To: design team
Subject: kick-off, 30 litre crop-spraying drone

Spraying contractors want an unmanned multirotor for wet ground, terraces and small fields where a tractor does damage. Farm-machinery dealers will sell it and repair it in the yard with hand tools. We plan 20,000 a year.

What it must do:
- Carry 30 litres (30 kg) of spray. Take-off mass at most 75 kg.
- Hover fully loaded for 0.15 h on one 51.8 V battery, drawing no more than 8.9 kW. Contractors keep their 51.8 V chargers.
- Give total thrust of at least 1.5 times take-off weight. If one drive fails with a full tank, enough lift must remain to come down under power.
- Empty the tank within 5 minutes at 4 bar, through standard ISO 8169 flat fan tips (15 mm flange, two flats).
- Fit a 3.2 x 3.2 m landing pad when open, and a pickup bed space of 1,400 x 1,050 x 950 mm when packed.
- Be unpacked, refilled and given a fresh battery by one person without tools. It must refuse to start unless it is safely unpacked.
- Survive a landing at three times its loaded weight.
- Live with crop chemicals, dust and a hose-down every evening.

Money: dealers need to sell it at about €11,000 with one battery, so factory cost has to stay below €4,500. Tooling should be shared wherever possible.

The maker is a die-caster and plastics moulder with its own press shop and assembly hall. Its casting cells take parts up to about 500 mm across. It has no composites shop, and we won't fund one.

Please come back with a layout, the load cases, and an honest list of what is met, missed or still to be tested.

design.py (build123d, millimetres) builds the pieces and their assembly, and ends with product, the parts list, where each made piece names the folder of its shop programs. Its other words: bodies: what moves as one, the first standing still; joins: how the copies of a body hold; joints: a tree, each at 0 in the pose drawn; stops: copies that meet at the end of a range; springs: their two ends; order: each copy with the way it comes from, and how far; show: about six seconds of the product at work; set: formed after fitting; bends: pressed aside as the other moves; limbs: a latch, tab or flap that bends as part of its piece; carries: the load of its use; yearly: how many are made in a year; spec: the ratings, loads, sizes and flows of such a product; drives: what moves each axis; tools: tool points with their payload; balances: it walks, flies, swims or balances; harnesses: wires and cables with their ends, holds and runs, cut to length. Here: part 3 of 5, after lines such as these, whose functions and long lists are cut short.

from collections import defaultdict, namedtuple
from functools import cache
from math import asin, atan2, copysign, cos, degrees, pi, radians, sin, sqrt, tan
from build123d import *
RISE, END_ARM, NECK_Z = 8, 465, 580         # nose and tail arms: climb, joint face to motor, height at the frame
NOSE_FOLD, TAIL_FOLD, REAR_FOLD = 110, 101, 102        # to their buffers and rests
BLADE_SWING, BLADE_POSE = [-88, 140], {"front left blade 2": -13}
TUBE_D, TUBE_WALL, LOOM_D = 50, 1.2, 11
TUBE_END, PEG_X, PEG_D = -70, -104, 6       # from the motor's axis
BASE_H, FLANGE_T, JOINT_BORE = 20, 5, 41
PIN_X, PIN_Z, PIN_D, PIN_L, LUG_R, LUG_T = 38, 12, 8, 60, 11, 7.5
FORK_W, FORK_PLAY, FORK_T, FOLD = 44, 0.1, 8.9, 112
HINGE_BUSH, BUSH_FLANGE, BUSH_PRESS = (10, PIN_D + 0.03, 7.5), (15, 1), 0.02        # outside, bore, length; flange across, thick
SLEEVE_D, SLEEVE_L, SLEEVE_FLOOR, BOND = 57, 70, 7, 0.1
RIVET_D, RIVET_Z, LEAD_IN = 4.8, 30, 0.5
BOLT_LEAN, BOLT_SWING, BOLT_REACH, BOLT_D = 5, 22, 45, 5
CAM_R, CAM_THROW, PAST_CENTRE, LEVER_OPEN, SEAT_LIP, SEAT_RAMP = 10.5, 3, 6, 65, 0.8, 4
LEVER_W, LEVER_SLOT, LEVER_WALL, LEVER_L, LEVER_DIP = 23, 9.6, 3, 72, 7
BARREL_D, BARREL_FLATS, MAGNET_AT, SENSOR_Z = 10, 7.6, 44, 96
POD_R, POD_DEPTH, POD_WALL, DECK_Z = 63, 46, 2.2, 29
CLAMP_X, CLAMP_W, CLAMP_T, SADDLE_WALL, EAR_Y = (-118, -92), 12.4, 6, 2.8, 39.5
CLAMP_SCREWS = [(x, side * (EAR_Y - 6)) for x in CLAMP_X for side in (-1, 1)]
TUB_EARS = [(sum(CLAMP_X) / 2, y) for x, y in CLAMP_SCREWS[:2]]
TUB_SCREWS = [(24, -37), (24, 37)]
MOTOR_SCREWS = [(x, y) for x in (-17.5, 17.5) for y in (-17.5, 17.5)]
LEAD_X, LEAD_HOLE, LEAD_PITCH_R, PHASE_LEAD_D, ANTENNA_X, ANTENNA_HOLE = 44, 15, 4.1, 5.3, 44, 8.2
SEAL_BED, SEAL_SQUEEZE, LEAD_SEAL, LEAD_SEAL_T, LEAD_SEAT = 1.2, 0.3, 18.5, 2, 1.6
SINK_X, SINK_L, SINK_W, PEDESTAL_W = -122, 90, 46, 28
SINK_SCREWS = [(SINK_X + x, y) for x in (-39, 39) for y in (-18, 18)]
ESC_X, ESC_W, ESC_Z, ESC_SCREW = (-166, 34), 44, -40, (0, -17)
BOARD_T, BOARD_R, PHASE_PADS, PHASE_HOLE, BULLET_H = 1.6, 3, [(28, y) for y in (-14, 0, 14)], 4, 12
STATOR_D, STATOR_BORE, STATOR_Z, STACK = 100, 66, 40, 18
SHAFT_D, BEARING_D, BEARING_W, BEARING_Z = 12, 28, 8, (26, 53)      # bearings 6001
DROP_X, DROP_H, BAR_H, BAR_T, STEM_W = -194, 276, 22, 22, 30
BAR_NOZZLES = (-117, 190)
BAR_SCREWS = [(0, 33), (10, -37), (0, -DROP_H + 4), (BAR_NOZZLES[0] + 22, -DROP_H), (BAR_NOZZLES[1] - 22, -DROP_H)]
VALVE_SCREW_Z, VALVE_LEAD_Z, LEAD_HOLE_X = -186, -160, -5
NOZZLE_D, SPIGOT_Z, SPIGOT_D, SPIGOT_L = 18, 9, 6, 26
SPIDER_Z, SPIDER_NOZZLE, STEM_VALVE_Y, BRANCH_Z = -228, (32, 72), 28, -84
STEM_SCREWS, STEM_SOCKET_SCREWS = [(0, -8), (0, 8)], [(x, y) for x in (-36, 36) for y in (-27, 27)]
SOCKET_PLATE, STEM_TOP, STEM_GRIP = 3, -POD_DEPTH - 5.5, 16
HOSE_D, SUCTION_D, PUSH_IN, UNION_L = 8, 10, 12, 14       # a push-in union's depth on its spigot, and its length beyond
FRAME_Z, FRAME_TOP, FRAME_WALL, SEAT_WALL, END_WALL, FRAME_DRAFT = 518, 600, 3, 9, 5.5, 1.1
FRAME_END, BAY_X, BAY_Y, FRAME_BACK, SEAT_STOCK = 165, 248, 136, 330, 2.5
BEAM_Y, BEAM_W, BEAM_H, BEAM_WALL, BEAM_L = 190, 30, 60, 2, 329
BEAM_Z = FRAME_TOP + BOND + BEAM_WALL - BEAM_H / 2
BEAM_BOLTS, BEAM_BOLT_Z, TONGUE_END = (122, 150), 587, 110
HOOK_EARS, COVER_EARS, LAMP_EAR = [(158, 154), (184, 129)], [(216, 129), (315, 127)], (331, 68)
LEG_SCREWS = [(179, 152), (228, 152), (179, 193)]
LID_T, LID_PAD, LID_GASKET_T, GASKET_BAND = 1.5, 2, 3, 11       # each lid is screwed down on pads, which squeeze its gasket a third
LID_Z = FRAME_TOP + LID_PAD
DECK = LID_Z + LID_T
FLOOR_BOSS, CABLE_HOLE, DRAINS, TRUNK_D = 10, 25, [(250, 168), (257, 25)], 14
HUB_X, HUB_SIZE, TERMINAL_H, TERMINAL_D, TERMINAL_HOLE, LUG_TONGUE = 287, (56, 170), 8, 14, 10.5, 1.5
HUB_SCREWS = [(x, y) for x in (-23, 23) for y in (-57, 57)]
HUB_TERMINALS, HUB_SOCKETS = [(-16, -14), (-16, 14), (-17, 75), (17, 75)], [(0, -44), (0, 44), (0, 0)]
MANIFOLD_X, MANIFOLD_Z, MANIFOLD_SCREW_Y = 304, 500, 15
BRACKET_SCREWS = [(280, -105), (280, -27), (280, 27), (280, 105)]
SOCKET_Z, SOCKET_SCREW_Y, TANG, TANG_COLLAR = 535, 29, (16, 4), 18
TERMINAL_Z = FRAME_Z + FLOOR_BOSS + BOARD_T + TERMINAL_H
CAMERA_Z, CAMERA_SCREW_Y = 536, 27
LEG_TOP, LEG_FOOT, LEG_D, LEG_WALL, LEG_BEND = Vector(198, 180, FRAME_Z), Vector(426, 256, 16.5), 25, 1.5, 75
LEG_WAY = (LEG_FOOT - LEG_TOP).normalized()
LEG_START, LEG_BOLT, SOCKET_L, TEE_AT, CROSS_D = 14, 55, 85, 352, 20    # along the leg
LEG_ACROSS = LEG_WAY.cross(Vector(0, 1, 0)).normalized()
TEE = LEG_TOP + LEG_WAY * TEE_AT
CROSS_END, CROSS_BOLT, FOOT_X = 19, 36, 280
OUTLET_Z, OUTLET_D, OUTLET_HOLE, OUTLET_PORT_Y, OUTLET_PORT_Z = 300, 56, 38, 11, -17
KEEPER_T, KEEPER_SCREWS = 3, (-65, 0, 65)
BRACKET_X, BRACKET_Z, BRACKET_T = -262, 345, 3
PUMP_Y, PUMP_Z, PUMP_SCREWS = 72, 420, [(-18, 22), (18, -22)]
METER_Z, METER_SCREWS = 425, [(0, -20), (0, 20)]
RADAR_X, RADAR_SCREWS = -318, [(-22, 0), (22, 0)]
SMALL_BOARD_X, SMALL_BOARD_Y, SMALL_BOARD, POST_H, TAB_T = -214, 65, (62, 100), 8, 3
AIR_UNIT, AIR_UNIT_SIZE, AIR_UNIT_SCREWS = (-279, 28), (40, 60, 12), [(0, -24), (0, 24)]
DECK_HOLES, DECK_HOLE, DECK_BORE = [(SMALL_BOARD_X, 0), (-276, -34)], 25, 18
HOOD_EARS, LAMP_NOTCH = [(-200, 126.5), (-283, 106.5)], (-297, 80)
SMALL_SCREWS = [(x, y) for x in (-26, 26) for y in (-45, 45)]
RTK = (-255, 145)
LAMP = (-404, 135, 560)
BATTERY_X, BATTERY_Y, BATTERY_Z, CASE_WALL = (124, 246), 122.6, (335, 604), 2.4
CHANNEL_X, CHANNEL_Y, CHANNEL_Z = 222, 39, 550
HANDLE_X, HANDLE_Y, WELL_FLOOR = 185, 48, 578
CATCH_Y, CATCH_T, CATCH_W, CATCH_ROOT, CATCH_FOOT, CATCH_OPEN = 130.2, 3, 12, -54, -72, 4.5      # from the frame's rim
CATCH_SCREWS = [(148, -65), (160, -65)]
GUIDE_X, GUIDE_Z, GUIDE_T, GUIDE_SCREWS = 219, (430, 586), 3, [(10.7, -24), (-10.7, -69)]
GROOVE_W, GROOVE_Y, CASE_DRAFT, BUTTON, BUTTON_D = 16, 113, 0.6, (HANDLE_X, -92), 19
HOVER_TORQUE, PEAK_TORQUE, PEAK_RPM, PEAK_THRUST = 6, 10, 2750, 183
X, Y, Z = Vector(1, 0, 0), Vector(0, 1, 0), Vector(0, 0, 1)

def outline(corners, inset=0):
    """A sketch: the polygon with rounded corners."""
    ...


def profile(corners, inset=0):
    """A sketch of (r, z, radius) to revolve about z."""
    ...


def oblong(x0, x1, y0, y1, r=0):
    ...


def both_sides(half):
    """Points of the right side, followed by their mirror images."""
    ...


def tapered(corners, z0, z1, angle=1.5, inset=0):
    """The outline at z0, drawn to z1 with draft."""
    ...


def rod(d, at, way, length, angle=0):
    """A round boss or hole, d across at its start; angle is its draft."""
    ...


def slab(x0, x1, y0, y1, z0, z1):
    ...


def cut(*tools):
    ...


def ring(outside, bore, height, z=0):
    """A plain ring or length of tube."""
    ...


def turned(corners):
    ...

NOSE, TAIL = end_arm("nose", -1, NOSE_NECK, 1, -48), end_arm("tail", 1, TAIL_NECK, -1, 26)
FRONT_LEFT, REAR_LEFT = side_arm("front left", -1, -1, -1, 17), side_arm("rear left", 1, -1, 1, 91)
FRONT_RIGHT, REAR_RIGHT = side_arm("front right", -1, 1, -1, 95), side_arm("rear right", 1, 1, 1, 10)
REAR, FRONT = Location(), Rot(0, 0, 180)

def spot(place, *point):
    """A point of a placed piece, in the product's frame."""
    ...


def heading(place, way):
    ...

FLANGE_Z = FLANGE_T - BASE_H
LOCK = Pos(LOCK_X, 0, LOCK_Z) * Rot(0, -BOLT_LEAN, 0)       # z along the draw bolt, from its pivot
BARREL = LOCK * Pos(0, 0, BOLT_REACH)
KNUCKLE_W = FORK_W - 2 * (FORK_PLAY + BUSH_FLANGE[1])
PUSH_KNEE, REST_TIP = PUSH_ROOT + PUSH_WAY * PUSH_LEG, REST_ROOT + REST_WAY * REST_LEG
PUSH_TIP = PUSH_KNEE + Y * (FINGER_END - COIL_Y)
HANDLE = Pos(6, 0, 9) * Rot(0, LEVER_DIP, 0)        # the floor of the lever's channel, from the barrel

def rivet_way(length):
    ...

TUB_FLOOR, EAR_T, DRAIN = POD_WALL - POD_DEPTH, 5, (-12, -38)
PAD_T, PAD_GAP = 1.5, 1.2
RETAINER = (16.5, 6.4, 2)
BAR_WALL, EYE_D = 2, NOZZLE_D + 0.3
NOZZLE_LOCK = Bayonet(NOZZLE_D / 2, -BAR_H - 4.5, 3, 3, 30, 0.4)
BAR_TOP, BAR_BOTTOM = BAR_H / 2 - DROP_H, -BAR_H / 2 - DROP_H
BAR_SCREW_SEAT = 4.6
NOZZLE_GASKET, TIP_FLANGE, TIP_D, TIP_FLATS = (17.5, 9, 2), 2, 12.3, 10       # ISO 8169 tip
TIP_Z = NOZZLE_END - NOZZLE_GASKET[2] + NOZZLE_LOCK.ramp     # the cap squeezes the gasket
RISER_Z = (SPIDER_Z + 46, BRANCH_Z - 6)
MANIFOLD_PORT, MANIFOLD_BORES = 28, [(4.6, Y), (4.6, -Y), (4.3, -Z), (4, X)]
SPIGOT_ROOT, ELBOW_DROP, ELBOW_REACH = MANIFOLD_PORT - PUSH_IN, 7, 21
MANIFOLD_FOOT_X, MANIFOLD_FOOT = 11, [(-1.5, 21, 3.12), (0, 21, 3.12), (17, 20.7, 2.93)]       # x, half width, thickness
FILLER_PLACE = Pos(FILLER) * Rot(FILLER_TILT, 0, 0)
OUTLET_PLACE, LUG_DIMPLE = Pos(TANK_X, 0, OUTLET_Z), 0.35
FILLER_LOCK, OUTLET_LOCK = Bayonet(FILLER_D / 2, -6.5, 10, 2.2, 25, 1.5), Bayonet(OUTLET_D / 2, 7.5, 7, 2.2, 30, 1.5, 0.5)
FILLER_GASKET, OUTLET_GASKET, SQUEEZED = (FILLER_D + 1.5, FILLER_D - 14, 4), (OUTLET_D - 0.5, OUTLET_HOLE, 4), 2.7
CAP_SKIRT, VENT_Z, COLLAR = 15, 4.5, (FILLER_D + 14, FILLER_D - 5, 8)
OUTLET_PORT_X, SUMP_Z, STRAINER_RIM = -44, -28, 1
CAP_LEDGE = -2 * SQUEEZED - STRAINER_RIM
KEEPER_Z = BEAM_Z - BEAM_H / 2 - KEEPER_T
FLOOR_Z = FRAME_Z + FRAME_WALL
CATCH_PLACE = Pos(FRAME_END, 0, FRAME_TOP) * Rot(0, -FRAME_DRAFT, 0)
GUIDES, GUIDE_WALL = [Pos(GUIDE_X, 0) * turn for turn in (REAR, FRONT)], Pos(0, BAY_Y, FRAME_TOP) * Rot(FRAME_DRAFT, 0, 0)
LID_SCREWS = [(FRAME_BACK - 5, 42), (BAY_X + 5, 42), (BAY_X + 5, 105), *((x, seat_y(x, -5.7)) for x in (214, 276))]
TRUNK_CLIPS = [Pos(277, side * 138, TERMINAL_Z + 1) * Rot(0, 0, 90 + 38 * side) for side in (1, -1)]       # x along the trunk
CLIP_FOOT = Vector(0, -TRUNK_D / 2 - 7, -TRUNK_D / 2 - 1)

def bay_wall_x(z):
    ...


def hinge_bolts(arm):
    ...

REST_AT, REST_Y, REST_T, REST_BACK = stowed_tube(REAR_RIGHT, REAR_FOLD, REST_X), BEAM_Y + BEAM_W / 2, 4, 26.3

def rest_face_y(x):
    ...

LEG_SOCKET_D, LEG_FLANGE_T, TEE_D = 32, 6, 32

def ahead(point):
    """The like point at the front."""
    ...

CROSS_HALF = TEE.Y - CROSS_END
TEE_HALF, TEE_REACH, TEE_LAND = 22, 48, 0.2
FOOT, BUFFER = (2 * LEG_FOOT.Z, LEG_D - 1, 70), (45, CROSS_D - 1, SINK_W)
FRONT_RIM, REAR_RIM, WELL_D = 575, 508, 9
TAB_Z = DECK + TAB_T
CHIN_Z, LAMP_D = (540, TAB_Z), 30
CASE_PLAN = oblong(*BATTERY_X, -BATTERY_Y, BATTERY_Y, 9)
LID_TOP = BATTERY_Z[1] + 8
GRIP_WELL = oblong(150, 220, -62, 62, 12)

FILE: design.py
def make_battery_lid():
    with BuildPart() as part:
        add(tapered(CASE_PLAN, BATTERY_Z[1], LID_TOP, 3))
        fillet(part.edges().group_by(Axis.Z)[-1], 3.5)
        cut(tapered(CASE_PLAN, BATTERY_Z[1], LID_TOP - CASE_WALL, 3, CASE_WALL + 1.8))
        with BuildPart():       # lip that centres it for welding
            add(tapered(CASE_PLAN, BATTERY_Z[1], BATTERY_Z[1] - 3, 2, CASE_WALL + 0.1))
            extrude(Pos(0, 0, BATTERY_Z[1]) * outline(CASE_PLAN, CASE_WALL + 1.8), -3, mode=Mode.SUBTRACT)
        add(tapered(GRIP_WELL, LID_TOP - 1, WELL_FLOOR, 3, -CASE_WALL))
        cut(tapered(GRIP_WELL, LID_TOP, WELL_FLOOR + CASE_WALL, 3))
        add([tapered(oblong(x - 1, x + 1, y - 20, y + 20, 0.8), LID_TOP, LID_TOP + 1.2, 5) for x in (140, 152, 164, 206, 218, 230) for y in (-92, 92)])
        cut(*(rod(4.5, (HANDLE_X, y, WELL_FLOOR), Z, 3) for y in (-HANDLE_Y, HANDLE_Y)), rod(BUTTON_D + 0.2, (*BUTTON, LID_TOP), -Z, 3))
    return part.part


# ---------------------------------------------------------------- boards (bare)

def board(x0, x1, width, holes, wires=(), wire_d=0):
    with BuildPart() as part:
        extrude(outline(oblong(x0, x1, -width / 2, width / 2, BOARD_R)), BOARD_T)
        with Locations(*holes):
            Hole(1.6)
        for x, y in wires:
            cut(rod(wire_d, (x, y, 0), Z, BOARD_T))
    return part.part


def make_esc_board():
    return board(*ESC_X, ESC_W, SINK_SCREWS + [ESC_SCREW], PHASE_PADS, PHASE_HOLE)


def make_power_board():
    return board(-HUB_SIZE[0] / 2, HUB_SIZE[0] / 2, HUB_SIZE[1], HUB_SCREWS, HUB_TERMINALS, TERMINAL_HOLE)


def make_flight_board():
    return board(-SMALL_BOARD[0] / 2, SMALL_BOARD[0] / 2, SMALL_BOARD[1], SMALL_SCREWS)


def make_spray_board():
    return make_flight_board()


def make_nozzle_gasket():
    return ring(*NOZZLE_GASKET)


def make_filler_gasket():
    return ring(*FILLER_GASKET)


def make_outlet_gasket():
    return ring(*OUTLET_GASKET)


# ---------------------------------------------------------------- bought parts

def screw(d, length, head, key):
    with BuildPart() as part:
        revolve(profile([(0, -length), (0.38 * d, -length), (d / 2, 0.12 * d - length), (d / 2, 0), *head, (0, head[-1][1])]), Axis.Z)
        with BuildSketch(Plane.XY.offset(head[-1][1])):
            RegularPolygon(key / 2, 6, major_radius=False)
        extrude(amount=-0.55 * head[-1][1], mode=Mode.SUBTRACT)
    return part.part


def cap_screw(d, length):
    r, key = {3: (2.75, 2.5), 4: (3.5, 3), 5: (4.25, 4), 6: (5, 5)}[d]
    return screw(d, length, [(r, 0), (r, 0.9 * d), (0.9 * r, d)], key)


def button_screw(d, length):
    r, key = {3: (2.85, 2), 4: (3.8, 2.5), 5: (4.75, 3), 6: (5.25, 4), 8: (7, 5)}[d]
    return screw(d, length, [(r, 0), (r, 0.08 * d), (0.8 * r, 0.36 * d), (0.48 * r, 0.55 * d)], key)


def tapping_screw(d, length):
    return screw(d, length, [(0.95 * d, 0), (0.95 * d, 0.48 * d), (0.63 * d, 0.8 * d)], 0.7 * d)


def nut(d, flats, height):
    with BuildPart() as part:
        with BuildSketch():
            RegularPolygon(flats / 2, 6, major_radius=False)
            Circle(d / 2, mode=Mode.SUBTRACT)
        extrude(amount=height)
    return part.part


def lock_nut(d, flats, height, overall):
    with BuildPart() as part:
        add([nut(d, flats, height), turned([(d / 2, height), (0.47 * flats, height), (0.4 * flats, overall), (d / 2, overall)])])
    return part.part


def make_rivet_nut():
    """As set, with its bulge inside the beam; its closed end keeps the screw off the wires."""
    return turned([(2.2, 0), (3, 0), (3, BEAM_WALL), (4, BEAM_WALL), (4, 3), (3, 3.4), (3, 11.5, 1.5), (0, 11.5), (0, 10.5), (2, 10.5), (2, 3.4), (2.2, 3.4)])


def o_ring(bore, cord):
    with BuildPart() as part:
        Torus((bore + cord) / 2, cord / 2)
    return part.part


def make_hinge_pin():
    """A shoulder screw: its nut tightens on the shoulder and leaves the fork free."""
    r = PIN_D / 2 - 0.01
    with BuildPart() as part:
        add(screw(6, PIN_L + 11, [(6.5, 0), (6.5, 5), (6, 5.5)], 4))
        revolve(profile([(0, 0), (r, 0), (r, LEAD_IN - PIN_L), (r - 0.2, -PIN_L), (0, -PIN_L)]), Axis.Z)
    return part.part


def make_hinge_bush():
    (outside, bore, length), (flange, t) = HINGE_BUSH, BUSH_FLANGE
    return turned([(bore / 2, t, 0.8), (flange / 2, t), (flange / 2, 0), (outside / 2, 0), (outside / 2, t - length, 0.4), (bore / 2, t - length)])


def make_blind_rivet():
    """As set, with its bulb inside the tube."""
    r, grip = RIVET_D / 2, (SLEEVE_D - TUBE_D) / 2 + TUBE_WALL + 0.2
    return turned([(1.4, 0), (1.4, 1.4), (3.4, 1), (4.75, 0.3), (4.75, 0), (r, 0), (r, -grip), (3.2, -grip), (3.2, -grip - 2.4, 1.5), (2, -grip - 4, 1), (0, -grip - 4), (0, 0)])


SENSOR = (4, 6, 23)


def make_lock_sensor():
    with BuildPart() as part:
        Box(*SENSOR, align=(Align.MIN, Align.CENTER, Align.MIN))
    return part.part


def make_spray_tip():
    with BuildPart() as part:
        revolve(profile([(3, 0), (7.5, 0), (7.5, -TIP_FLANGE), (TIP_D / 2, -TIP_FLANGE), (TIP_D / 2 - 0.2, -10, 2), (0.5, -10), (0.5, -7), (3, -5)]), Axis.Z)
        cut(slab(-7, 7, -0.6, 0.6, -10, -8), *(slab(-7, 7, side * TIP_FLATS / 2, side * 7, -10, -TIP_FLANGE) for side in (-1, 1)))
    return part.part


VALVE_Y, VALVE_INLET_Z, VALVE_OUTLET_X, VALVE_LEAD = 12, -196, 20, (8, 5, -206)
HOSE_Z = BAR_TOP + SPIGOT_Z


def make_bar_valve():
    """Its back, y = 0, lies on the drop bar."""
    with BuildPart() as part:
        extrude(Pos(0, 0, VALVE_LEAD[2]) * outline(oblong(-11, 11, 0, 23, 4)), -32)
        add([slab(-5, 5, 0, 3, VALVE_LEAD[2], VALVE_SCREW_Z + 5), rod(13, (0, VALVE_Y, VALVE_INLET_Z), -Z, 61.5),
             rod(12, (-VALVE_OUTLET_X, VALVE_Y, HOSE_Z), X, 2 * VALVE_OUTLET_X)])
        cut(rod(3.8, (0, 0, VALVE_SCREW_Z), Y, 3), rod(5, (0, VALVE_Y, VALVE_INLET_Z), -Z, VALVE_INLET_Z - HOSE_Z),
            rod(6, (-VALVE_OUTLET_X, VALVE_Y, HOSE_Z), X, 2 * VALVE_OUTLET_X))
    return part.part


STEM_VALVE_LEAD = (10.5, 0, 34)


def make_stem_valve():
    ports = [Vector(side * SPIDER_NOZZLE[0], SPIDER_NOZZLE[1] - STEM_VALVE_Y) for side in (-1, 1)]
    with BuildPart() as part:
        revolve(profile([(0, 0), (9, 0), (9, 17), (10.5, 17), (10.5, 42), (6.5, 42), (6.5, 56), (0, 56)]), Axis.Z)
        add([rod(10, p.normalized() * 7 + Z * SPIGOT_Z, p, 33) for p in ports])
        for p in ports:
            cut(rod(SPIGOT_D, p + Z * SPIGOT_Z, -p, SPIGOT_L), rod(3, p.normalized() * 2.4 + Z * SPIGOT_Z, p, 30))
        cut(rod(HOSE_D, (0, 0, RISER_Z[0] - SPIDER_Z), Z, 11), rod(6, (0, 0, 7.2), Z, 42), rod(4, (0, 0, 0), Z, 6.6))
    return part.part


BRANCH_X, BRANCH_INLET = -24, 44        # the inlet points sideways, clear of the cross tube that the folded pod lies on


def make_branch():
    with BuildPart() as part:
        for d, mode in ((11, Mode.ADD), (5, Mode.SUBTRACT)):
            add(rod(d + 1, (BRANCH_X, -STEM_VALVE_Y - d / 2 - 1, BRANCH_Z), Y, 2 * STEM_VALVE_Y + d + 2), mode=mode)
            add(rod(d, (BRANCH_X, 0, BRANCH_Z), Y, BRANCH_INLET), mode=mode)
            for y in (-STEM_VALVE_Y, STEM_VALVE_Y):
                add([rod(d, (BRANCH_X, y, BRANCH_Z), X, -BRANCH_X), rod(d + 1.5, (0, y, BRANCH_Z - 17), Z, 18 + d / 2)], mode=mode)
        cut(*(rod(HOSE_D, (0, y, RISER_Z[1]), -Z, 12) for y in (-STEM_VALVE_Y, STEM_VALVE_Y)))
    return part.part


PUMP_AXIS, PUMP_INLET, PUMP_OUTLET, PUMP_LEAD = 31, (40, 0, -82), (-10, 0, -60), (68, 0, 30)

def make_pump():
    """Its foot, x = 0, lies on the bracket. Against shut valves its relief valve returns the flow to its inlet."""
    with BuildPart() as part:
        extrude(Pos(0, 0, -32) * outline(oblong(0, 74, -28, 28, 5)), 62)
        extrude(Pos(0, 0, -32) * outline(oblong(6, 58, -24, 24, 9)), -40)
        add([rod(42, (PUMP_AXIS, 0, 30), Z, 24), rod(17, PUMP_INLET, Z, 12), rod(13, PUMP_OUTLET, X, 18)])
        cut(rod(8.05, (PUMP_AXIS, 0, 54), -Z, 40), rod(16, (PUMP_AXIS, 0, 24), -Z, 10), rod(7, PUMP_INLET, Z, 27), rod(6, PUMP_OUTLET, X, 50))
        cut(*(rod(4, (0, y, z), X, 10) for y, z in PUMP_SCREWS))
    return part.part


def make_pump_rotor():
    return turned([(0, 14.05), (7.5, 14.05), (7.5, 23.95), (4, 23.95), (4, 55), (21.5, 55), (21.5, 31), (25, 31), (25, 58, 2), (0, 58)])


METER_INLETS = [(-60, -16, 10), (-60, 16, 10)]
METER_FRONT, METER_REAR, METER_LEAD = (-MANIFOLD_X - BRACKET_X, 38, -18), (-28, -38, 10), (-24, 20, 27)


def make_flow_meter():
    with BuildPart() as part:
        extrude(Plane.YZ * outline(oblong(-30, 30, -27, 27, 6)), -52)
        add([*(rod(13, at, X, 9) for at in METER_INLETS), rod(13, METER_FRONT, -Y, 11), rod(13, METER_REAR, Y, 9)])
        cut(rod(6, METER_INLETS[0], X, 36), rod(5, METER_REAR, Y, 22), rod(6, METER_INLETS[1], X, 22), rod(6, METER_FRONT, -Y, 26),
            rod(5, (METER_FRONT[0], 16, 10), -Z, 28), *(rod(4, (0, y, z), -X, 10) for y, z in METER_SCREWS))
    return part.part


RADAR_LEAD = (24, 34, 0)


def make_radar():
    with BuildPart() as part:
        revolve(profile([(0, 0), (48, 0, 2), (48, -20), (52, -22), (51, -100, 18), (0, -100)]), Axis.Z)
        revolve(profile([(0, -12), (9, -12), (9, -16), (5.03, -16), (5.03, -26), (49, -26), (48, -97, 16), (0, -97)]), Axis.Z, mode=Mode.SUBTRACT)
        cut(rod(2, (0, 0, -100), Z, 4), *(rod(4, (x, y, 0), -Z, 10) for x, y in RADAR_SCREWS))
    return part.part


def make_radar_antenna():
    with BuildPart() as part:
        revolve(profile([(0, -12.05), (8.5, -12.05), (8.5, -15.95), (5, -15.95), (5, -32), (0, -32)]), Axis.Z)
        add(slab(-40, 40, -6, 6, -85, -30))
    return part.part


CAMERA_LEAD = (FRAME_BACK - 9, 0, CAMERA_Z + 7)


def make_camera():
    with BuildPart() as part:
        extrude(Plane.YZ.offset(FRAME_BACK) * outline(oblong(-36, 36, REAR_RIM, CAMERA_Z + 16, 3)), 21)
        add([rod(10, CAMERA_LEAD, X, 9), rod(18, (FRAME_BACK + 21, 0, CAMERA_Z - 6), X, 4, 20)])
        for y in (-CAMERA_SCREW_Y, CAMERA_SCREW_Y):
            cut(rod(4.5, (FRAME_BACK, y, CAMERA_Z), X, 4), rod(8, (FRAME_BACK + 3, y, CAMERA_Z), X, 20))
    return part.part


LAMP_BACK = 20


def make_lamp():
    return turned([(0, -LAMP_BACK), (LAMP_D / 2 - 0.1, -LAMP_BACK, 2), (LAMP_D / 2 - 0.1, 5.2), (17, 5.2), (17, 8, 1), (0, 9)])


def make_rtk_antenna():
    return turned([(0, 9), (2, 9), (2, 0), (16, 0), (16, 14), (14.5, 16), (14, 70, 6), (0, 70)])


def make_radio_antenna():
    return turned([(0, 9), (4, 9), (4, 0), (6, 0), (5, -12), (3.5, -92, 3), (0, -92)])


def make_strainer():
    return turned([(OUTLET_D / 2 - 0.4, 0), (OUTLET_D / 2 - 0.4, STRAINER_RIM), (18.5, STRAINER_RIM), (16, 42, 5), (0, 42), (0, 41), (15, 41, 4), (17.5, 0)])


def make_level_switch():
    return turned([(0, -11), (4, -11), (4, 0), (7, 0), (7, 3), (3.5, 3), (3.5, 28), (10, 28, 2), (10, 46, 2), (3.5, 46), (3.5, 54), (0, 54)])


def grommet(hole, bore, wall):
    """Its lip springs out behind the wall."""
    return turned([(bore / 2, 1 - wall), (hole / 2 - 2.5, -wall - 2), (hole / 2 - 0.6, -wall - 2), (hole / 2 + 0.8, -wall), (hole / 2, -wall), (hole / 2, 0),
                   (hole / 2 + 2.5, 0), (hole / 2 + 2, 2), (bore / 2 + 1.5, 2), (bore / 2, 0.5)])


def make_blanking_plug():
    r = ANTENNA_HOLE / 2
    return turned([(0, 1.5), (r + 1.5, 1.5, 1), (r + 2, 0), (r, 0), (r, -POD_WALL), (r + 0.7, -POD_WALL), (r - 0.6, -POD_WALL - 2), (0, -POD_WALL - 2)])


BLADES = [(229, 238, y - 1.5, y + 1.5) for y in (-18, 18)] + [(231, 236, -5, 5)]        # two for power, and the signal tongue
SOCKET_LEAD = (BAY_X + 6, HUB_TERMINALS[0][1], TERMINAL_Z + TANG[1] + 3.5)


def make_battery_socket():
    """Its blades float 0.5 each way; its two copper tangs reach through the frame's wall to the power board."""
    with BuildPart() as part:
        extrude(profile([(CHANNEL_X, FRAME_Z + 2), (bay_wall_x(FRAME_Z + 2), FRAME_Z + 2), (bay_wall_x(CHANNEL_Z), CHANNEL_Z), (CHANNEL_X, CHANNEL_Z)]),
                CHANNEL_Y - 0.1, both=True)
        chamfer(part.edges().filter_by(Axis.Z), 2)
        add([slab(*blade, CHANNEL_Z, CHANNEL_Z + 18) for blade in BLADES])
        for side, (x, y) in zip((-1, 1), HUB_TERMINALS):
            add(rod(TANG_COLLAR - 0.3, (BAY_X, y, TERMINAL_Z + TANG[1] / 2), X, 6))
            extrude(Pos(0, y, TERMINAL_Z) * outline(oblong(BAY_X, HUB_X + x + 9, -TANG[0] / 2, TANG[0] / 2, 4)), TANG[1])
            cut(rod(9, (HUB_X + x, y, TERMINAL_Z), Z, TANG[1]))
            cut(rod(4.5, (CHANNEL_X, side * SOCKET_SCREW_Y, SOCKET_Z), X, 30), rod(8, (BAY_X - 5, side * SOCKET_SCREW_Y, SOCKET_Z), -X, 30))
    return part.part


def make_cell_pack():
    top = WELL_FLOOR - 5
    with BuildPart() as part:
        extrude(Pos(0, 0, top) * outline(oblong(130, 208, -116.5, 116.5, 4)), BATTERY_Z[0] + CASE_WALL - top)
        fillet(part.edges().group_by(Axis.Z)[0], 2.5)
        add(slab(204, 241, -50, 50, CHANNEL_Z + CASE_WALL, top))
        cut(*(slab(*blade, CHANNEL_Z, CHANNEL_Z + 20) for blade in BLADES))
    return part.part


def make_battery_handle():
    with BuildPart() as part:
        extrude(Plane.YZ * outline([(-54, 0), (-42, 0), (-42, 23, 5), (42, 23, 5), (42, 0), (54, 0), (54, 33, 10), (-54, 33, 10)]), 10, both=True)
        cut(*(rod(4, (0, y, 0), Z, 10) for y in (-HANDLE_Y, HANDLE_Y)))
    return part.part


BUTTON_L, CLIP_EYE = 14, (0, 11, -5)


def make_battery_button():
    r = BUTTON_D / 2
    return turned([(0, -BUTTON_L), (r, -BUTTON_L, 1), (r, 0), (r + 2, 0), (r + 1, 1.5), (r - 2, 1.5), (r - 2, 0.8), (0, 0.8)])


def make_p_clip():
    with BuildPart() as part:
        add([slab(-5, 5, -5, CLIP_EYE[1], -1, 0), rod(HOSE_D + 1.9, Vector(CLIP_EYE) - X * 5, X, 10)])
        cut(rod(HOSE_D, Vector(CLIP_EYE) - X * 5, X, 10), rod(4.5, (0, 0, 0), -Z, 1))
    return part.part


def make_trunk_clip():
    with BuildPart() as part:
        add([slab(-5, 5, CLIP_FOOT.Y - 5, 0, CLIP_FOOT.Z, CLIP_FOOT.Z + 1), rod(TRUNK_D + 1.9, X * -5, X, 10)])
        cut(rod(TRUNK_D, X * -5, X, 10), rod(4.5, CLIP_FOOT, Z, 1))
    return part.part


def make_power_terminal():
    r, spigot = TERMINAL_D / 2, TERMINAL_HOLE / 2 - 0.1
    return turned([(4, -2), (spigot, -2, 0.4), (spigot, 0), (r, 0), (r, TERMINAL_H), (4, TERMINAL_H)])


def make_damper():
    return turned([(0, -7), (1.5, -7), (1.5, 0), (4, 0), (4, 1), (3.3, POST_H / 2, 6), (4, POST_H - 1), (4, POST_H), (1.5, POST_H), (1.5, POST_H - 4.5), (0, POST_H - 4.5)])


def make_standoff():
    return turned([(0, -LID_T), (2.1, -LID_T), (2.1, 0), (2.7, 0), (2.7, POST_H), (1.5, POST_H), (1.5, POST_H - 5), (0, POST_H - 5)])


def make_air_unit():
    x, y, height = AIR_UNIT_SIZE
    with BuildPart() as part:
        extrude(outline(oblong(-x / 2, x / 2, -y / 2, y / 2, 3)), height)
        cut(*(rod(3, (*at, 0), Z, 8) for at in AIR_UNIT_SCREWS))
    return part.part


def union(spigot, hose):
    """A push-in union; the spigot's tip is at z = 0, the hose comes from +z."""
    r, big = spigot / 2, hose / 2 + 2.5
    return turned([(r, -PUSH_IN), (r + 2.5, -PUSH_IN, 0.8), (r + 2.5, 0), (big, 1), (big, UNION_L, 0.8), (r - 1, UNION_L), (r - 1, 0), (r, 0)])


def make_manifold_elbow():
    """A push-in elbow; the spigot's tip is at z = 0, the hose comes from -y."""
    with BuildPart() as part:
        add([rod(HOSE_D + 5, (0, 0, PUSH_IN), -Z, PUSH_IN + 2 * ELBOW_DROP), rod(HOSE_D + 4.5, (0, 0, -ELBOW_DROP), -Y, ELBOW_REACH)])
        cut(rod(HOSE_D, (0, 0, 0), Z, PUSH_IN), rod(6.5, (0, 0, 0), -Z, ELBOW_DROP + 4), rod(6, (0, 0, -ELBOW_DROP), -Y, ELBOW_REACH))
    return part.part


UMBRELLA = [(2.6, -6), (3.6, -3), (3, -3), (3, 0), (8, 0), (7, 1.5), (1, 2.5), (0, 2.5)]


def make_drain_valve():
    return turned([(0, -6), *UMBRELLA])


def make_vent_valve():
    with BuildPart() as part:
        revolve(profile([(0, -12), (2.6, -12), *UMBRELLA]), Axis.Z)
        for side in (-1, 1):
            extrude(profile([(side * 0.5, -12), (side * 3, -12), (side * 3, -6)]), 3, both=True, mode=Mode.SUBTRACT)
        revolve(profile([(0, -11), (1.8, -6), (1.8, 2.5), (0, 2.5)]), Axis.Z, mode=Mode.SUBTRACT)
    return part.part


# ---------------------------------------------------------------- places and order of assembly

PLACES, BODIES = defaultdict(list), defaultdict(list, frame=[])
JOINS, JOINTS, DRIVES, STOPS, SPRINGS, BENDS = [], [], [], [], [], []
COLLET = "press"        # a push-in fitting holds its tube by a toothed collet and seals it with an O-ring


def fit(name, *places, body="frame"):
    """Gives a piece further places; returns the names of these copies."""
    copies = [f"{name}-{len(PLACES[name]) + k + 1}" for k in range(len(places))]
    PLACES[name] += places
    BODIES[body] += copies
    return copies


def copy_at(name, place):
    """The copy of a piece that stands at place."""
    return f"{name}-{1 + min(range(len(PLACES[name])), key=lambda k: (PLACES[name][k].position - place.position).length)}"


def step(copies, way, travel):
    return {"put": copies, "from": [round(v, 6) for v in way], "travel": travel}


def group(name, steps, way, travel):
    return [{"group": name, "steps": steps}, step(["@" + name], way, travel)]


def twisted(put, place, lock):
    """A step that ends with a bayonet's turn."""
    return put | {"turn": {"at": place.position, "axis": heading(place, Z), "angle": lock.angle}}


def join(copies, others, how):
    JOINS.extend([a, b, how] for a, b in zip(copies, others * len(copies)))


def facing(place, at, way):
    """Stands a screw, pin or ring at a point of a placed piece, its z along way."""
    return place * Plane(Vector(at), z_dir=Vector(way)).location


def screws(name, place, points, way, body="frame", well=0):
    """The step in which screws or nuts come in from way, down a well of that depth."""
    length = float(name.partition("x")[2] or 8)
    return step(fit(name, *(facing(place, at, way) for at in points), body=body), heading(place, way), length + well + 3)


def locked(put, into):
    """A step whose screws or nuts go in with thread locker."""
    join(put["put"], into, "glue")
    return put


def at_height(points, z):
    return [(x, y, z) for x, y in points]


def hinge(name, on, moves, place, at, axis, **more):
    JOINTS.append({"name": name, "type": "hinge", "on": on, "moves": moves, "at": spot(place, at), "axis": heading(place, axis), **more})


def build_frame():
    rear, front = fit("Rear frame", REAR), fit("Front frame", FRONT)
    beams = fit("Side beam", *(place * Pos(0, BEAM_Y, BEAM_Z) for place in (FRONT, REAR)))
    join(beams, rear, "glue"), join(beams, front, "glue")
    steps = [{"put": rear}, step(beams, -X, 60), step(front, -X, 60)]
    for side, hand, beam in zip((-1, 1), ("left", "right"), beams):
        nuts = fit("Rivet nut", *(Pos(x, side * BEAM_Y, BEAM_Z - BEAM_H / 2) for x in KEEPER_SCREWS))
        join(nuts, [beam], "stake")
        steps += [screws("Button screw M5x8", REAR, [(x, side * REST_Y, BEAM_BOLT_Z) for x in BEAM_BOLTS], Y * side), step(nuts, -Z, 15),
                  step(fit(f"Arm rest {hand}", REAR), Y * side, 10),
                  screws("Button screw M5x12", REAR, [(-x, side * rest_face_y(-x), BEAM_BOLT_Z) for x in BEAM_BOLTS], Y * side)]
    return steps


def cross_bolt(name, place, at, way, grip):
    return [screws(name, place, [at + way * (grip / 2)], way), screws("Lock nut M5", place, [at - way * (grip / 2)], -way)]


def build_gear():
    steps = []
    for side, place in (("right", REAR), ("left", FRONT)):
        tube = fit("Landing frame", place)
        feet = fit("Skid foot", *(facing(place, (x - FOOT[2] / 2, LEG_FOOT.Y, LEG_FOOT.Z), X) for x in (-FOOT_X, FOOT_X)))
        join(feet, tube, "press")
        skid = [{"put": tube}, {"put": feet, "along": tube[0]}]
        for end, name, turn in ((Vector, "Leg socket right", REAR), (ahead, "Leg socket left", FRONT)):
            skid += [step(fit(name, place * turn), heading(place, -end(LEG_WAY)), SOCKET_L),
                     *cross_bolt("Button screw M5x40", place, end(LEG_TOP + LEG_WAY * LEG_BOLT), end(LEG_ACROSS), LEG_SOCKET_D + 0.12)]
        steps += [*group(side + " skid", skid, -Z, 40), screws("Cap screw M5x10", place, [(aft * x, y, FLOOR_Z) for x, y in LEG_SCREWS for aft in (-1, 1)], Z)]
    for end in (Vector, ahead):
        cross = Plane((end(TEE).X, 0, TEE.Z), end(LEG_ACROSS) * end(X).X, end(Vector(-LEG_WAY.X, 0, -LEG_WAY.Z))).location
        tube, buffer = fit("Cross tube", cross), fit("Pod buffer", facing(cross, Y * (-BUFFER[2] / 2), Y))
        join(buffer, tube, "press")
        steps += group(tube[0].lower(), [{"put": tube}, step(buffer, Y, CROSS_HALF + BUFFER[2])], heading(cross, X), 40)
        for turn in (0, 180):
            tee = cross * Rot(0, 0, turn) * Pos(0, TEE.Y, 0)
            up = X * copysign(1, heading(tee, X).Z)
            face, back = fit("Tee clamp", tee), fit("Tee clamp back", tee * FRONT)
            steps += [step(face, heading(tee, X), 25), step(back, heading(tee, -X), 25), *cross_bolt("Button screw M5x40", tee, Vector(), up, TEE_D + 2 * TEE_LAND),
                      *cross_bolt("Button screw M5x35", tee, Y * -CROSS_BOLT, up, CROSS_D + 7 + 2 * TEE_LAND)]
    return steps


POWER_BOARDS = [Pos(aft * HUB_X, 0, FRAME_Z + FLOOR_BOSS) for aft in (1, -1)]
FLIGHT_BOARD, SPRAY_BOARD = (Pos(SMALL_BOARD_X, side * SMALL_BOARD_Y, DECK + POST_H) for side in (-1, 1))
RADIO = Pos(*AIR_UNIT, DECK)


def build_electrics():
    steps, studs = [], [(y, SOCKET_Z) for y in (-SOCKET_SCREW_Y, SOCKET_SCREW_Y)]
    for place, at in zip((REAR, FRONT), POWER_BOARDS):
        board, terminals = fit("Power board", at), fit("Power terminal", *(at * Pos(x, y, BOARD_T) for x, y in HUB_TERMINALS))
        join(terminals, board, "solder")
        steps += [*group(board[0].lower(), [{"put": board}, step(terminals, Z, 5)], Z, 90), screws("Button screw M3x8", at, at_height(HUB_SCREWS, BOARD_T), Z),
                  step(fit("Camera", place), heading(place, X), 15),
                  screws("Cap screw M4x10", place, [(FRAME_BACK + 3, y, CAMERA_Z) for y in (-CAMERA_SCREW_Y, CAMERA_SCREW_Y)], X, well=20)]
    steps += [step(fit("Battery socket", REAR), -X, 40), screws("Cap screw M4x16", REAR, [(BAY_X - 5, y, z) for y, z in studs], -X, well=20),
              {"put": fit("Lock nut M4", *(facing(REAR, (bay_wall_x(z - 4) + FRAME_WALL, y, z), X) for y, z in studs)), "path": [X * 10, Z * 90]},
              screws("Button screw M8x12", POWER_BOARDS[0], at_height(HUB_TERMINALS[:2], BOARD_T + TERMINAL_H + TANG[1]), Z),
              step(fit("Battery catch", CATCH_PLACE), -X, 15), screws("Cap screw M4x16", CATCH_PLACE, [(-CATCH_T, *at) for at in CATCH_SCREWS], -X),
              screws("Lock nut M4", CATCH_PLACE, [(END_WALL, *at) for at in CATCH_SCREWS], X)]
    for guide in GUIDES:
        steps += [step(fit("Battery guide", guide), heading(guide, -Y), 10),
                  *(screws(name, guide * GUIDE_WALL, [(x, y, z) for x, z in GUIDE_SCREWS], Y * copysign(1, y)) for name, y in (("Cap screw M4x12", -GUIDE_T), ("Lock nut M4", FRAME_WALL)))]
    for place, at, clip in zip((REAR, FRONT), POWER_BOARDS, TRUNK_CLIPS):
        steps += [step(fit("Trunk clip", place * clip), Z, 20), screws("Cap screw M4x8", place * clip, [CLIP_FOOT + Z], Z),
                  screws("Button screw M8x12", at, at_height(HUB_TERMINALS[2:], BOARD_T + TERMINAL_H + LUG_TONGUE), Z)]
    return steps


def build_avionics(lid):
    """The flight board stands on rubber, which keeps the rotors' and pumps' shaking from its sensors."""
    bushes = fit("Deck grommet", *(Pos(x, y, DECK) for x, y in DECK_HOLES))
    nuts = fit("Clinch nut", *(facing(REAR, (x, y, LID_Z), -Z) for x, y in both_sides(HOOD_EARS)))
    dampers, posts = (fit(name, *(place * Pos(x, y, -POST_H) for x, y in SMALL_SCREWS)) for name, place in (("Damper", FLIGHT_BOARD), ("Standoff", SPRAY_BOARD)))
    seal = fit("Hood gasket", Pos(0, 0, DECK))
    join(bushes, lid, "snap"), join(nuts + posts, lid, "press"), join(seal, lid, "glue")
    steps = [step(nuts, -Z, 5), step(posts + dampers, Z, 10), screws("Lock nut M3", FLIGHT_BOARD, at_height(SMALL_SCREWS, -POST_H - LID_T), -Z), step(bushes, Z, 10),
             step(seal, Z, 10), step(fit("RTK antenna", *(Pos(x, y, DECK) for x, y in both_sides([RTK]))), Z, 10),
             screws("Cap screw M4x8", REAR, at_height(both_sides([RTK]), LID_Z), -Z),
             step(fit("Air unit", RADIO), Z, 10), screws("Button screw M3x8", RADIO, at_height(AIR_UNIT_SCREWS, -LID_T), -Z)]
    for name, place in (("Flight board", FLIGHT_BOARD), ("Spray board", SPRAY_BOARD)):
        steps += [step(fit(name, place), Z, 30), screws("Button screw M3x5", place, at_height(SMALL_SCREWS, BOARD_T), Z)]
    return steps


def build_lids():
    steps = []
    for name, place, ears in (("Rear lid", REAR, [LAMP_EAR]), ("Front lid", FRONT, HOOK_EARS)):
        lid, gasket = fit(name, place * Pos(0, 0, LID_Z)), fit("Lid gasket", place * Pos(0, 0, FRAME_TOP))
        steps += [step(gasket, Z, 15), *(group("avionics", [{"put": lid}, *build_avionics(lid)], Z, 50) if place is FRONT else [step(lid, Z, 50)]),
                  screws("Button screw M4x10", place, at_height(both_sides(LID_SCREWS + ears), DECK), Z)]
    for side, hand in ((-1, "left"), (1, "right")):
        housing, lamp = fit(f"Lamp housing {hand}", REAR), fit("Lamp", facing(REAR, (LAMP[0], side * LAMP[1], LAMP[2]), -X))
        join(lamp, housing, "glue")
        steps += group(f"{hand} lamp", [{"put": housing}, step(lamp, -X, 35)], Z, 80)
    return [*steps, screws("Cap screw M4x12", FRONT, at_height(both_sides([LAMP_EAR]), TAB_Z), Z)]


PUMPS = [Pos(BRACKET_X + BRACKET_T, side * PUMP_Y, PUMP_Z) for side in (-1, 1)]
METER, RADAR, MANIFOLD = Pos(BRACKET_X, 0, METER_Z), Pos(RADAR_X, 0, BRACKET_Z), Pos(MANIFOLD_X, 0, MANIFOLD_Z)


def build_pumps():
    radar = fit("Radar", RADAR) + fit("Radar antenna", RADAR, body="radar antenna")
    hinge("radar", "frame", "radar antenna", RADAR, (0, 0, -20), Z)
    DRIVES.append({"joint": "radar", "by": radar, "rated": 0.02, "peak": 0.05, "speed": 5400})
    steps = [{"put": fit("Pump bracket", REAR)}, step(radar, -Z, 10), screws("Cap screw M4x10", RADAR, at_height(RADAR_SCREWS, BRACKET_T), Z),
             step(fit("Flow meter", METER), -X, 10), screws("Cap screw M4x10", METER, [(BRACKET_T, y, z) for y, z in METER_SCREWS], X)]
    for name, place in zip(("left pump", "right pump"), PUMPS):
        unit = fit("Pump", place) + fit("Pump rotor", place * Pos(PUMP_AXIS, 0, 0), body=name + " rotor")
        hinge(name, "frame", name + " rotor", place, (PUMP_AXIS, 0, 40), Z)
        DRIVES.append({"joint": name, "by": unit, "rated": 0.25, "peak": 0.5, "speed": 18000})
        steps += [step(unit, X, 10), screws("Cap screw M4x10", place, [(-BRACKET_T, y, z) for y, z in PUMP_SCREWS], -X)]
    manifolds = []
    for place in (REAR, FRONT):
        manifold, elbow = fit("Manifold", place * MANIFOLD), fit("Manifold elbow", place * MANIFOLD * Pos(0, 0, -MANIFOLD_PORT))
        unions = fit("Manifold union", *(facing(place * MANIFOLD, way * MANIFOLD_PORT, way) for way in (Y, -Y, X)))
        join(unions + elbow, manifold, COLLET)
        manifolds += [step(manifold, -Z, 12), screws("Cap screw M4x8", place, both_sides([(MANIFOLD_X + MANIFOLD_FOOT_X, MANIFOLD_SCREW_Y, FRAME_Z - 3)]), -Z),
                      *(step([fitting], heading(place, way), 15) for fitting, way in zip(unions + elbow, (Y, -Y, X, -Z)))]
    return [*manifolds, {"group": "pump set", "steps": steps}, {"put": ["@pump set"], "path": [Z * -10, X * 270, Y * -500]},
            screws("Cap screw M4x8", FRONT, at_height(BRACKET_SCREWS, FRAME_Z - BRACKET_T), -Z)]


def build_tank():
    pads = fit("Tank pad", Pos(0, BEAM_Y, BEAM_Z + BEAM_H / 2), Pos(0, 2 - BEAM_Y, BEAM_Z + BEAM_H / 2))
    JOINS.extend([[pads[0], "Side beam-2", "glue"], [pads[1], "Side beam-1", "glue"]])
    tank, collar = fit("Tank", REAR), fit("Filler collar", FILLER_PLACE * Pos(0, 0, -CAP_SKIRT - 0.5 - COLLAR[2]))
    join(collar, tank, "press")
    cap = fit("Outlet cap", OUTLET_PLACE)
    unions = fit("Suction union", *(facing(OUTLET_PLACE, (OUTLET_PORT_X, y, OUTLET_PORT_Z), -X) for y in (-OUTLET_PORT_Y, OUTLET_PORT_Y)))
    join(unions, cap, COLLET), join(cap, tank, "snap")
    sump = [{"put": cap}, step(unions, -X, 15), step(fit("Level switch", OUTLET_PLACE * Pos(0, 0, SUMP_Z + 3)), Z, 50),
            screws("Thin nut M8", OUTLET_PLACE, [(0, 0, SUMP_Z)], -Z),
            *(step(fit(name, OUTLET_PLACE * Pos(0, 0, z)), Z, 55)
              for name, z in (("Outlet gasket", CAP_LEDGE + SQUEEZED - OUTLET_GASKET[2]), ("Strainer", CAP_LEDGE + SQUEEZED), ("Outlet gasket", -SQUEEZED)))]
    built, put = group("sump", sump, -Z, 50)
    steps = [step(pads, Z, 10), *group("tank", [{"put": tank}, step(collar, heading(FILLER_PLACE, Z), 30), built, twisted(put, OUTLET_PLACE, OUTLET_LOCK)], Z, 450)]
    keepers = Pos(0, 0, KEEPER_Z), Pos(0, 0, KEEPER_Z + KEEPER_T) * Rot(180, 0, 0)
    steps += [{"put": fit("Tank keeper", place), "path": [Y * (29.5 * side), X * 42, Y * (90 * side)]} for side, place in zip((1, -1), keepers)]
    return [*steps, step(fit("P-clip", *(Pos(x, -BEAM_Y, KEEPER_Z) for x in KEEPER_SCREWS)), -Z, 10),
            screws("Cap screw M4x12", REAR, [(x, y, KEEPER_Z - (y < 0)) for x in KEEPER_SCREWS for y in (BEAM_Y, -BEAM_Y)], -Z)]


def rotor_place(arm):
    return arm.pod * Rot(0, 0, arm.blades)


def build_motor(arm, tube):
    pod, turning, up, body, rotor = arm.pod, rotor_place(arm), heading(arm.pod, Z), arm.name + " arm", arm.name + " rotor"
    base, stator = fit("Motor base", pod, body=body), fit("Stator", pod, body=body)
    outer = fit("Bearing outer ring", *(pod * Pos(0, 0, z) for z in BEARING_Z), body=body)
    inner = fit("Bearing inner ring", *(pod * Pos(0, 0, z) for z in BEARING_Z), body=rotor)
    bell, shaft, magnets = (fit(name, turning, body=rotor) for name in ("Bell", "Motor shaft", "Magnet ring"))
    mount, clamps = fit("Motor mount", pod, body=body), fit("Tube clamp", *(pod * Pos(x, 0) for x in CLAMP_X), body=body)
    seal, cap = fit("Lead seal", pod * Pos(LEAD_X, 0, DECK_Z - LEAD_SEAT), body=body), fit("Shaft cap", pod * Pos(0, 0, BEARING_Z[0]), body=body)
    join(seal, mount, "press"), join(cap, mount, "glue")
    join(outer, base, "press"), join(stator, base, "glue"), join(shaft, bell, "press"), join(magnets, bell, "glue"), join(clamps, tube, "clamp")
    hinge(rotor, body, rotor, pod, (0, 0, STATOR_Z), Z * arm.spin)
    DRIVES.append({"joint": rotor, "by": stator + magnets, "rated": HOVER_TORQUE, "peak": PEAK_TORQUE, "speed": 6 * PEAK_RPM, "brake": False})
    steps = [{"put": base}, step([outer[0], inner[0]], -up, 15),
             step(fit("Bearing spacer", pod * Pos(0, 0, BEARING_Z[0] + BEARING_W), body=rotor), up, 35), step([outer[1], inner[1]], up, 15),
             step(stator, up, 30), *group(arm.name + " bell", [{"put": bell}, step(shaft, up, 55), step(magnets, -up, 45)], up, 45),
             step(fit("Shaft retainer", pod * Pos(0, 0, BEARING_Z[0] - RETAINER[2]), body=rotor), -up, 10),
             locked(screws("Cap screw M6x12", pod, [(0, 0, BEARING_Z[0] - RETAINER[2])], -Z, rotor), shaft),
             step(seal, -up, 10), step(mount, -up, 20), screws("Cap screw M5x12", pod, at_height(MOTOR_SCREWS, DECK_Z - 3), -Z, body), step(cap, -up, 30)]
    return [*group(arm.name + " motor", steps, up, 40), step(clamps, -up, 35), screws("Cap screw M4x12", pod, at_height(CLAMP_SCREWS, -CLAMP_T), -Z, body)]


def build_nozzles(places, body, up):
    """Each cap takes its tip and gasket, and twists on under its nozzle body."""
    steps = []
    for place in places:
        cap = fit("Nozzle cap", place, body=body)
        inside = [step(fit(name, place * Pos(0, 0, TIP_Z), body=body), up, 20) for name in ("Spray tip", "Nozzle gasket")]
        built, put = group(cap[0].lower(), [{"put": cap}, *inside], -up, 20)
        steps += [built, twisted(put, place, NOZZLE_LOCK)]
    return steps


def stem_valves(arm):
    return [arm.pod * Rot(0, 0, turn) * Pos(0, STEM_VALVE_Y, SPIDER_Z) for turn in (0, 180)]


def build_stem(arm):
    pod, up, body = arm.pod, heading(arm.pod, Z), arm.name + " arm"
    steps, valves, reach = [{"put": fit("Nozzle stem", pod, body=body)}], [], SPIDER_NOZZLE[1] - STEM_VALVE_Y
    for k, place in enumerate(stem_valves(arm)):
        seats = [place * Plane((x, reach, 0), (-x, -reach, 0), Z).location for x in (-SPIDER_NOZZLE[0], SPIDER_NOZZLE[0])]
        valve, nozzles = fit("Stem valve", place, body=body), fit("Nozzle body", *seats, body=body)
        pair = [{"put": valve}, *(step([n], heading(seat, -X), 15) for n, seat in zip(nozzles, seats))]
        steps += [*group(f"{arm.name} valve {k + 1}", pair, up, 220), screws("Cap screw M4x8", place, [(0, 0, -BAR_WALL)], -Z, body), *build_nozzles(seats, body, up)]
        valves += valve
    risers = fit("Riser", *(place * Pos(0, 0, RISER_Z[0] - SPIDER_Z) for place in stem_valves(arm)), body=body)
    branch, under = fit("Branch", pod, body=body), -POD_DEPTH - SOCKET_PLATE
    socket = [step(fit("Stem socket", pod, body=body), up, 20), screws("Tapping screw 3.5x13", pod, at_height(STEM_SCREWS, under), Z, body)]
    join(risers, valves, COLLET), join(risers, branch, COLLET)
    return [*group(arm.name + " stem", [*steps, step(risers, up, 15), step(branch, up, 60), *socket], -up, 10),
            screws("Tapping screw 3.5x13", pod, at_height(STEM_SOCKET_SCREWS, under), -Z, body)]


def bar_place(arm):
    return arm.pod * Pos(DROP_X, 0, 0)


def valve_side(arm):
    return copysign(1, arm.pod.position.Y)


def bar_valve(arm):
    return bar_place(arm) * Rot(0, 0, 90 - 90 * valve_side(arm)) * Pos(0, BAR_T / 2, 0)


def bar_nozzles(arm):
    return [bar_place(arm) * Plane((x, 0, BAR_TOP), (-x, 0, 0), Z).location for x in BAR_NOZZLES]


def bar_unions(arm):
    return [facing(nozzle, (SPIGOT_L, 0, SPIGOT_Z), X) for nozzle in bar_nozzles(arm)]


def build_bar(arm, tube):
    bar, body, up, across = bar_place(arm), arm.name + " arm", heading(arm.pod, Z), heading(arm.pod, Y)
    shell, cover, nozzles = fit("Drop bar", bar, body=body), fit("Drop bar cover", bar, body=body), fit("Nozzle body", *bar_nozzles(arm), body=body)
    unions = fit("Nozzle union", *bar_unions(arm), body=body)
    join(shell + cover, tube, "clamp"), join(unions, nozzles, COLLET)
    return [step(shell, -across, 35), step(nozzles, across, 20), step(cover, across, 35), *(step([u], heading(at, Z), 15) for u, at in zip(unions, bar_unions(arm))),
            screws("Tapping screw 3.5x13", bar, [(x, BAR_SCREW_SEAT, z) for x, z in BAR_SCREWS], Y, body),
            *build_nozzles(bar_nozzles(arm), body, up),
            step(fit("Bar valve", bar_valve(arm), body=body), across * valve_side(arm), 10),
            screws("Tapping screw 3.5x13", bar_valve(arm), [(0, 3, VALVE_SCREW_Z)], Y, body)]


def build_tub(arm):
    pod, up, body = arm.pod, heading(arm.pod, Z), arm.name + " arm"
    tub, seal, drain = fit("Pod tub", pod, body=body), fit("Pod seal", pod, body=body), fit("Drain valve", facing(pod, (*DRAIN, -POD_DEPTH), -Z), body=body)
    join(seal, tub, "glue"), join(drain, tub, "snap")
    steps = [{"put": tub}, step(seal, up, 30), step(drain, -up, 10), *([] if arm.side else build_stem(arm))]
    if arm in (REAR_LEFT, REAR_RIGHT):
        bung = fit("Blanking plug", facing(pod, (ANTENNA_X, 0, -POD_DEPTH), -Z), body=body)
        join(bung, tub, "snap")
        steps.append(step(bung, -up, 10))
    if arm in (FRONT_LEFT, FRONT_RIGHT):
        steps += [step(fit("Radio antenna", pod * Pos(ANTENNA_X, 0, -POD_DEPTH), body=body), -up, 15),
                  screws("Thin nut M8", pod, [(ANTENNA_X, 0, TUB_FLOOR)], Z, body)]
    sink, pad = fit("Heat sink", pod, body=body), fit("Thermal pad", pod * Pos(SINK_X, 0, ESC_Z - PAD_GAP), body=body)
    join(sink, tub, "glue")     # bedded in sealant
    join(pad, sink, "glue")     # by its own tack
    steps += [step(sink, -up, 12), step(pad, up, 50),
              step(fit("ESC board", pod * Pos(0, 0, ESC_Z), body=body), up, 50),
              screws("Button screw M3x12", pod, at_height(SINK_SCREWS, ESC_Z + BOARD_T), Z, body),
              screws("Tapping screw 2.2x6.5", pod, [(*ESC_SCREW, ESC_Z + BOARD_T)], Z, body)]
    ears = screws("Cap screw M4x12", pod, at_height(TUB_EARS, -EAR_T), -Z, body)
    deep = screws("Cap screw M4x12", pod, at_height(TUB_SCREWS, -EAR_T), -Z, body)
    return [{"group": arm.name + " tub", "steps": steps}, {"put": [f"@{arm.name} tub"], "path": [up * -45, heading(pod, X) * 260]},
            ears, {"put": deep["put"], "path": [up * -(POD_DEPTH + 15), heading(pod, X) * 60]}]


def cable_hole(arm):
    """The grommet's place, where the arm's wires leave the frame."""
    if arm.side:
        return arm.joint * Pos(0, 0, -BASE_H)
    return facing(REAR if arm is TAIL else FRONT, (FRAME_BACK, 0, NECK_Z), X)


def stowed_blades(arm, toward):
    """The joint values that lay both blades side by side, pointing toward that angle from the arm."""
    swings = {f"{arm.name} blade 1": 86, f"{arm.name} blade 2": -86}
    return {f"{arm.name} rotor": (toward - 90 - arm.blades) * arm.spin} | {name: angle - BLADE_POSE.get(name, 0) for name, angle in swings.items()}

def fold_range(arm):
    """How far the arm folds, and what moves first."""
    first = {f"{arm.name} cam": LEVER_OPEN, f"{arm.name} lock": BOLT_SWING}
    if not arm.side:
        return {"range": [0, NOSE_FOLD if arm is NOSE else TAIL_FOLD], "after": first | stowed_blades(arm, 180)}
    if arm in (REAR_LEFT, REAR_RIGHT):
        return {"range": [0, REAR_FOLD], "after": first | stowed_blades(arm, -130 * arm.side)}
    rear = REAR_LEFT if arm is FRONT_LEFT else REAR_RIGHT
    clear = fold_range(rear)["after"] | {f"{rear.name} fold": REAR_FOLD} | fold_range(TAIL)["after"] | {"tail fold": TAIL_FOLD}
    return {"range": [0, FOLD], "after": clear | first | stowed_blades(arm, 180)}


def hose_bands(arm):
    """Side arms carry their hose underneath; nose and tail, which fold down, at the side."""
    return [arm.pod * Plane((x, 0, 0), -Z if arm.side else Y, X).location for x in ((-630, -345) if arm.side else (-330, -215))]


def tube_plug(arm):
    return arm.pod * Plane((PEG_X + 5, 0, 0), -Z, X).location


def lock_sensor(arm):
    """In the tube, under the shut lever's magnet."""
    return arm.joint * Pos(-sqrt((TUBE_D / 2 - TUBE_WALL) ** 2 - (SENSOR[1] / 2) ** 2), 0, SENSOR_Z)


def build_lock(arm, base, knuckle):
    """The steps on the bench, those on the fitted arm, and the lever."""
    joint, barrel, side, link, handle = arm.joint, arm.joint * BARREL, heading(arm.joint, Y), arm.name + " link", arm.name + " lever"
    across = Plane((0, 0, 0), Z, Y).location
    spring, pivot, pin = fit("Lock spring", joint), fit("Lock pin", joint * LOCK * across, body=link), fit("Lever pin", barrel * across, body=link)
    lever, magnet = fit("Lock lever", barrel, body=handle), fit("Lock magnet", facing(barrel * HANDLE, (0, 0, MAGNET_AT), X), body=handle)
    bolt = screws("Cap screw M5x55", barrel, [Z * (BARREL_FLATS / 2)], Z, link, well=LEVER_L - 30)
    # The nut is only a collar, run up by hand; a key turns the bolt to set the clamp, and its nylon patch keeps the setting
    collar = locked(screws("Thin nut M5", barrel, [Z * (-BARREL_FLATS / 2 - 0.1)], -Z, link, well=40), bolt["put"])
    join(magnet, lever, "glue")
    SPRINGS.append({"copy": spring[0], "from": ["frame", spot(joint, REST_TIP)], "to": [link, spot(joint, PUSH_TIP)]})
    hinge(arm.name + " lock", "frame", link, joint * LOCK, (0, 0, 0), -Y, range=[0, BOLT_SWING], after={arm.name + " cam": LEVER_OPEN})
    hinge(arm.name + " cam", link, handle, barrel, (0, 0, 0), -Y, range=[0, LEVER_OPEN], holds_by=lever + knuckle)
    STOPS.extend([{"joint": arm.name + " cam", "at": 0, "between": lever + knuckle}, {"joint": arm.name + " cam", "at": LEVER_OPEN, "between": lever + bolt["put"]},
                  {"joint": arm.name + " lock", "at": 0, "between": bolt["put"] + knuckle}, {"joint": arm.name + " lock", "at": BOLT_SWING, "between": bolt["put"] + base}])
    clamp = [{"put": lever}, step(magnet, heading(barrel * HANDLE, X), 8), step(pin, side, LEVER_W + 2), bolt, collar]
    return [step(spring, side, 25), step(pivot, side, 32)], group(arm.name + " clamp", clamp, heading(barrel, Z), 50), lever


def build_arm(arm):
    joint, body, out, side = arm.joint, arm.name + " arm", heading(arm.joint, Z), heading(arm.joint, Y)
    frame = "Rear frame-1" if joint.position.X > 0 else "Front frame-1"
    seal, base = fit("Arm grommet", cable_hole(arm)), fit("Hinge base", joint)
    tube, knuckle = fit("Long tube" if arm.side else "Short tube", arm.pod, body=body), fit("Knuckle", joint, body=body)
    pivot, clamp, lever = build_lock(arm, base, knuckle)
    steps, bolt = [step(seal, heading(cable_hole(arm), Z), 12)], "Cap screw M5x12"
    if not arm.side:
        steps.append(step(fit(f"{arm.name.title()} neck", joint * Pos(0, 0, -BASE_H)), out, 110))
        bolt = "Cap screw M5x110" if arm is NOSE else "Cap screw M5x50"
    steps += [*group(arm.name + " base", [{"put": base}, *pivot], out, 30), screws(bolt, joint, at_height(hinge_bolts(arm), FLANGE_Z), Z)]
    bands, bung, sensor = fit("Hose band", *hose_bands(arm), body=body), fit("Tube plug", tube_plug(arm), body=body), fit("Lock sensor", lock_sensor(arm), body=body)
    bushes = fit("Hinge bush", *(facing(joint, (PIN_X, end * KNUCKLE_W / 2, PIN_Z), Y * end) for end in (-1, 1)), body=body)
    seats = [facing(arm.pod, X * (RIVET_Z - arm.length) + way * (SLEEVE_D / 2), way) for way in (rivet_way(arm.length), -rivet_way(arm.length))]
    rivets = fit("Blind rivet", *seats, body=body)
    join(seal, [frame], "snap"), join(bands + bung, tube, "press"), join(knuckle + sensor, tube, "glue"), join(bushes, knuckle, "press"), join(rivets, tube, "stake")
    eye = [{"put": knuckle}, *(step([bush], side * end, 10) for bush, end in zip(bushes, (-1, 1)))]
    limb = [{"put": tube}, step(bands, -out, 450), step(sensor, -out, SENSOR_Z + 25), step(bung, out, 35), *group(arm.name + " knuckle", eye, -out, SLEEVE_L),
            *(step([rivet], heading(seat, Z), 12) for rivet, seat in zip(rivets, seats)),
            *build_motor(arm, tube), *(build_bar(arm, tube) if arm.side else []), *build_tub(arm)]
    hinge(arm.name + " fold", "frame", body, joint, (PIN_X, 0, PIN_Z), Y, holds_by=lever + knuckle, **fold_range(arm))
    stowed = knuckle + base
    if not arm.side:
        stowed = [copy_at("Heat sink", arm.pod), copy_at("Pod buffer", joint)]
    elif arm in (REAR_LEFT, REAR_RIGHT):
        stowed = [*tube, f"Arm rest {arm.name.split()[1]}-1"]
    STOPS.extend({"joint": arm.name + " fold", "at": at, "between": pair} for at, pair in zip(fold_range(arm)["range"], (knuckle + base, stowed)))
    top, eye_at = Y if side.Z > -0.5 else -Y, Vector(PIN_X, 0, PIN_Z)
    pin = fit("Hinge pin", facing(joint, eye_at + top * (PIN_L / 2), top))
    return [*steps, *group(body, limb, out, 60), step(pin, heading(joint, top), PIN_L + 13), screws("Lock nut M6", joint, [eye_at - top * (PIN_L / 2)], -top, well=3), *clamp]
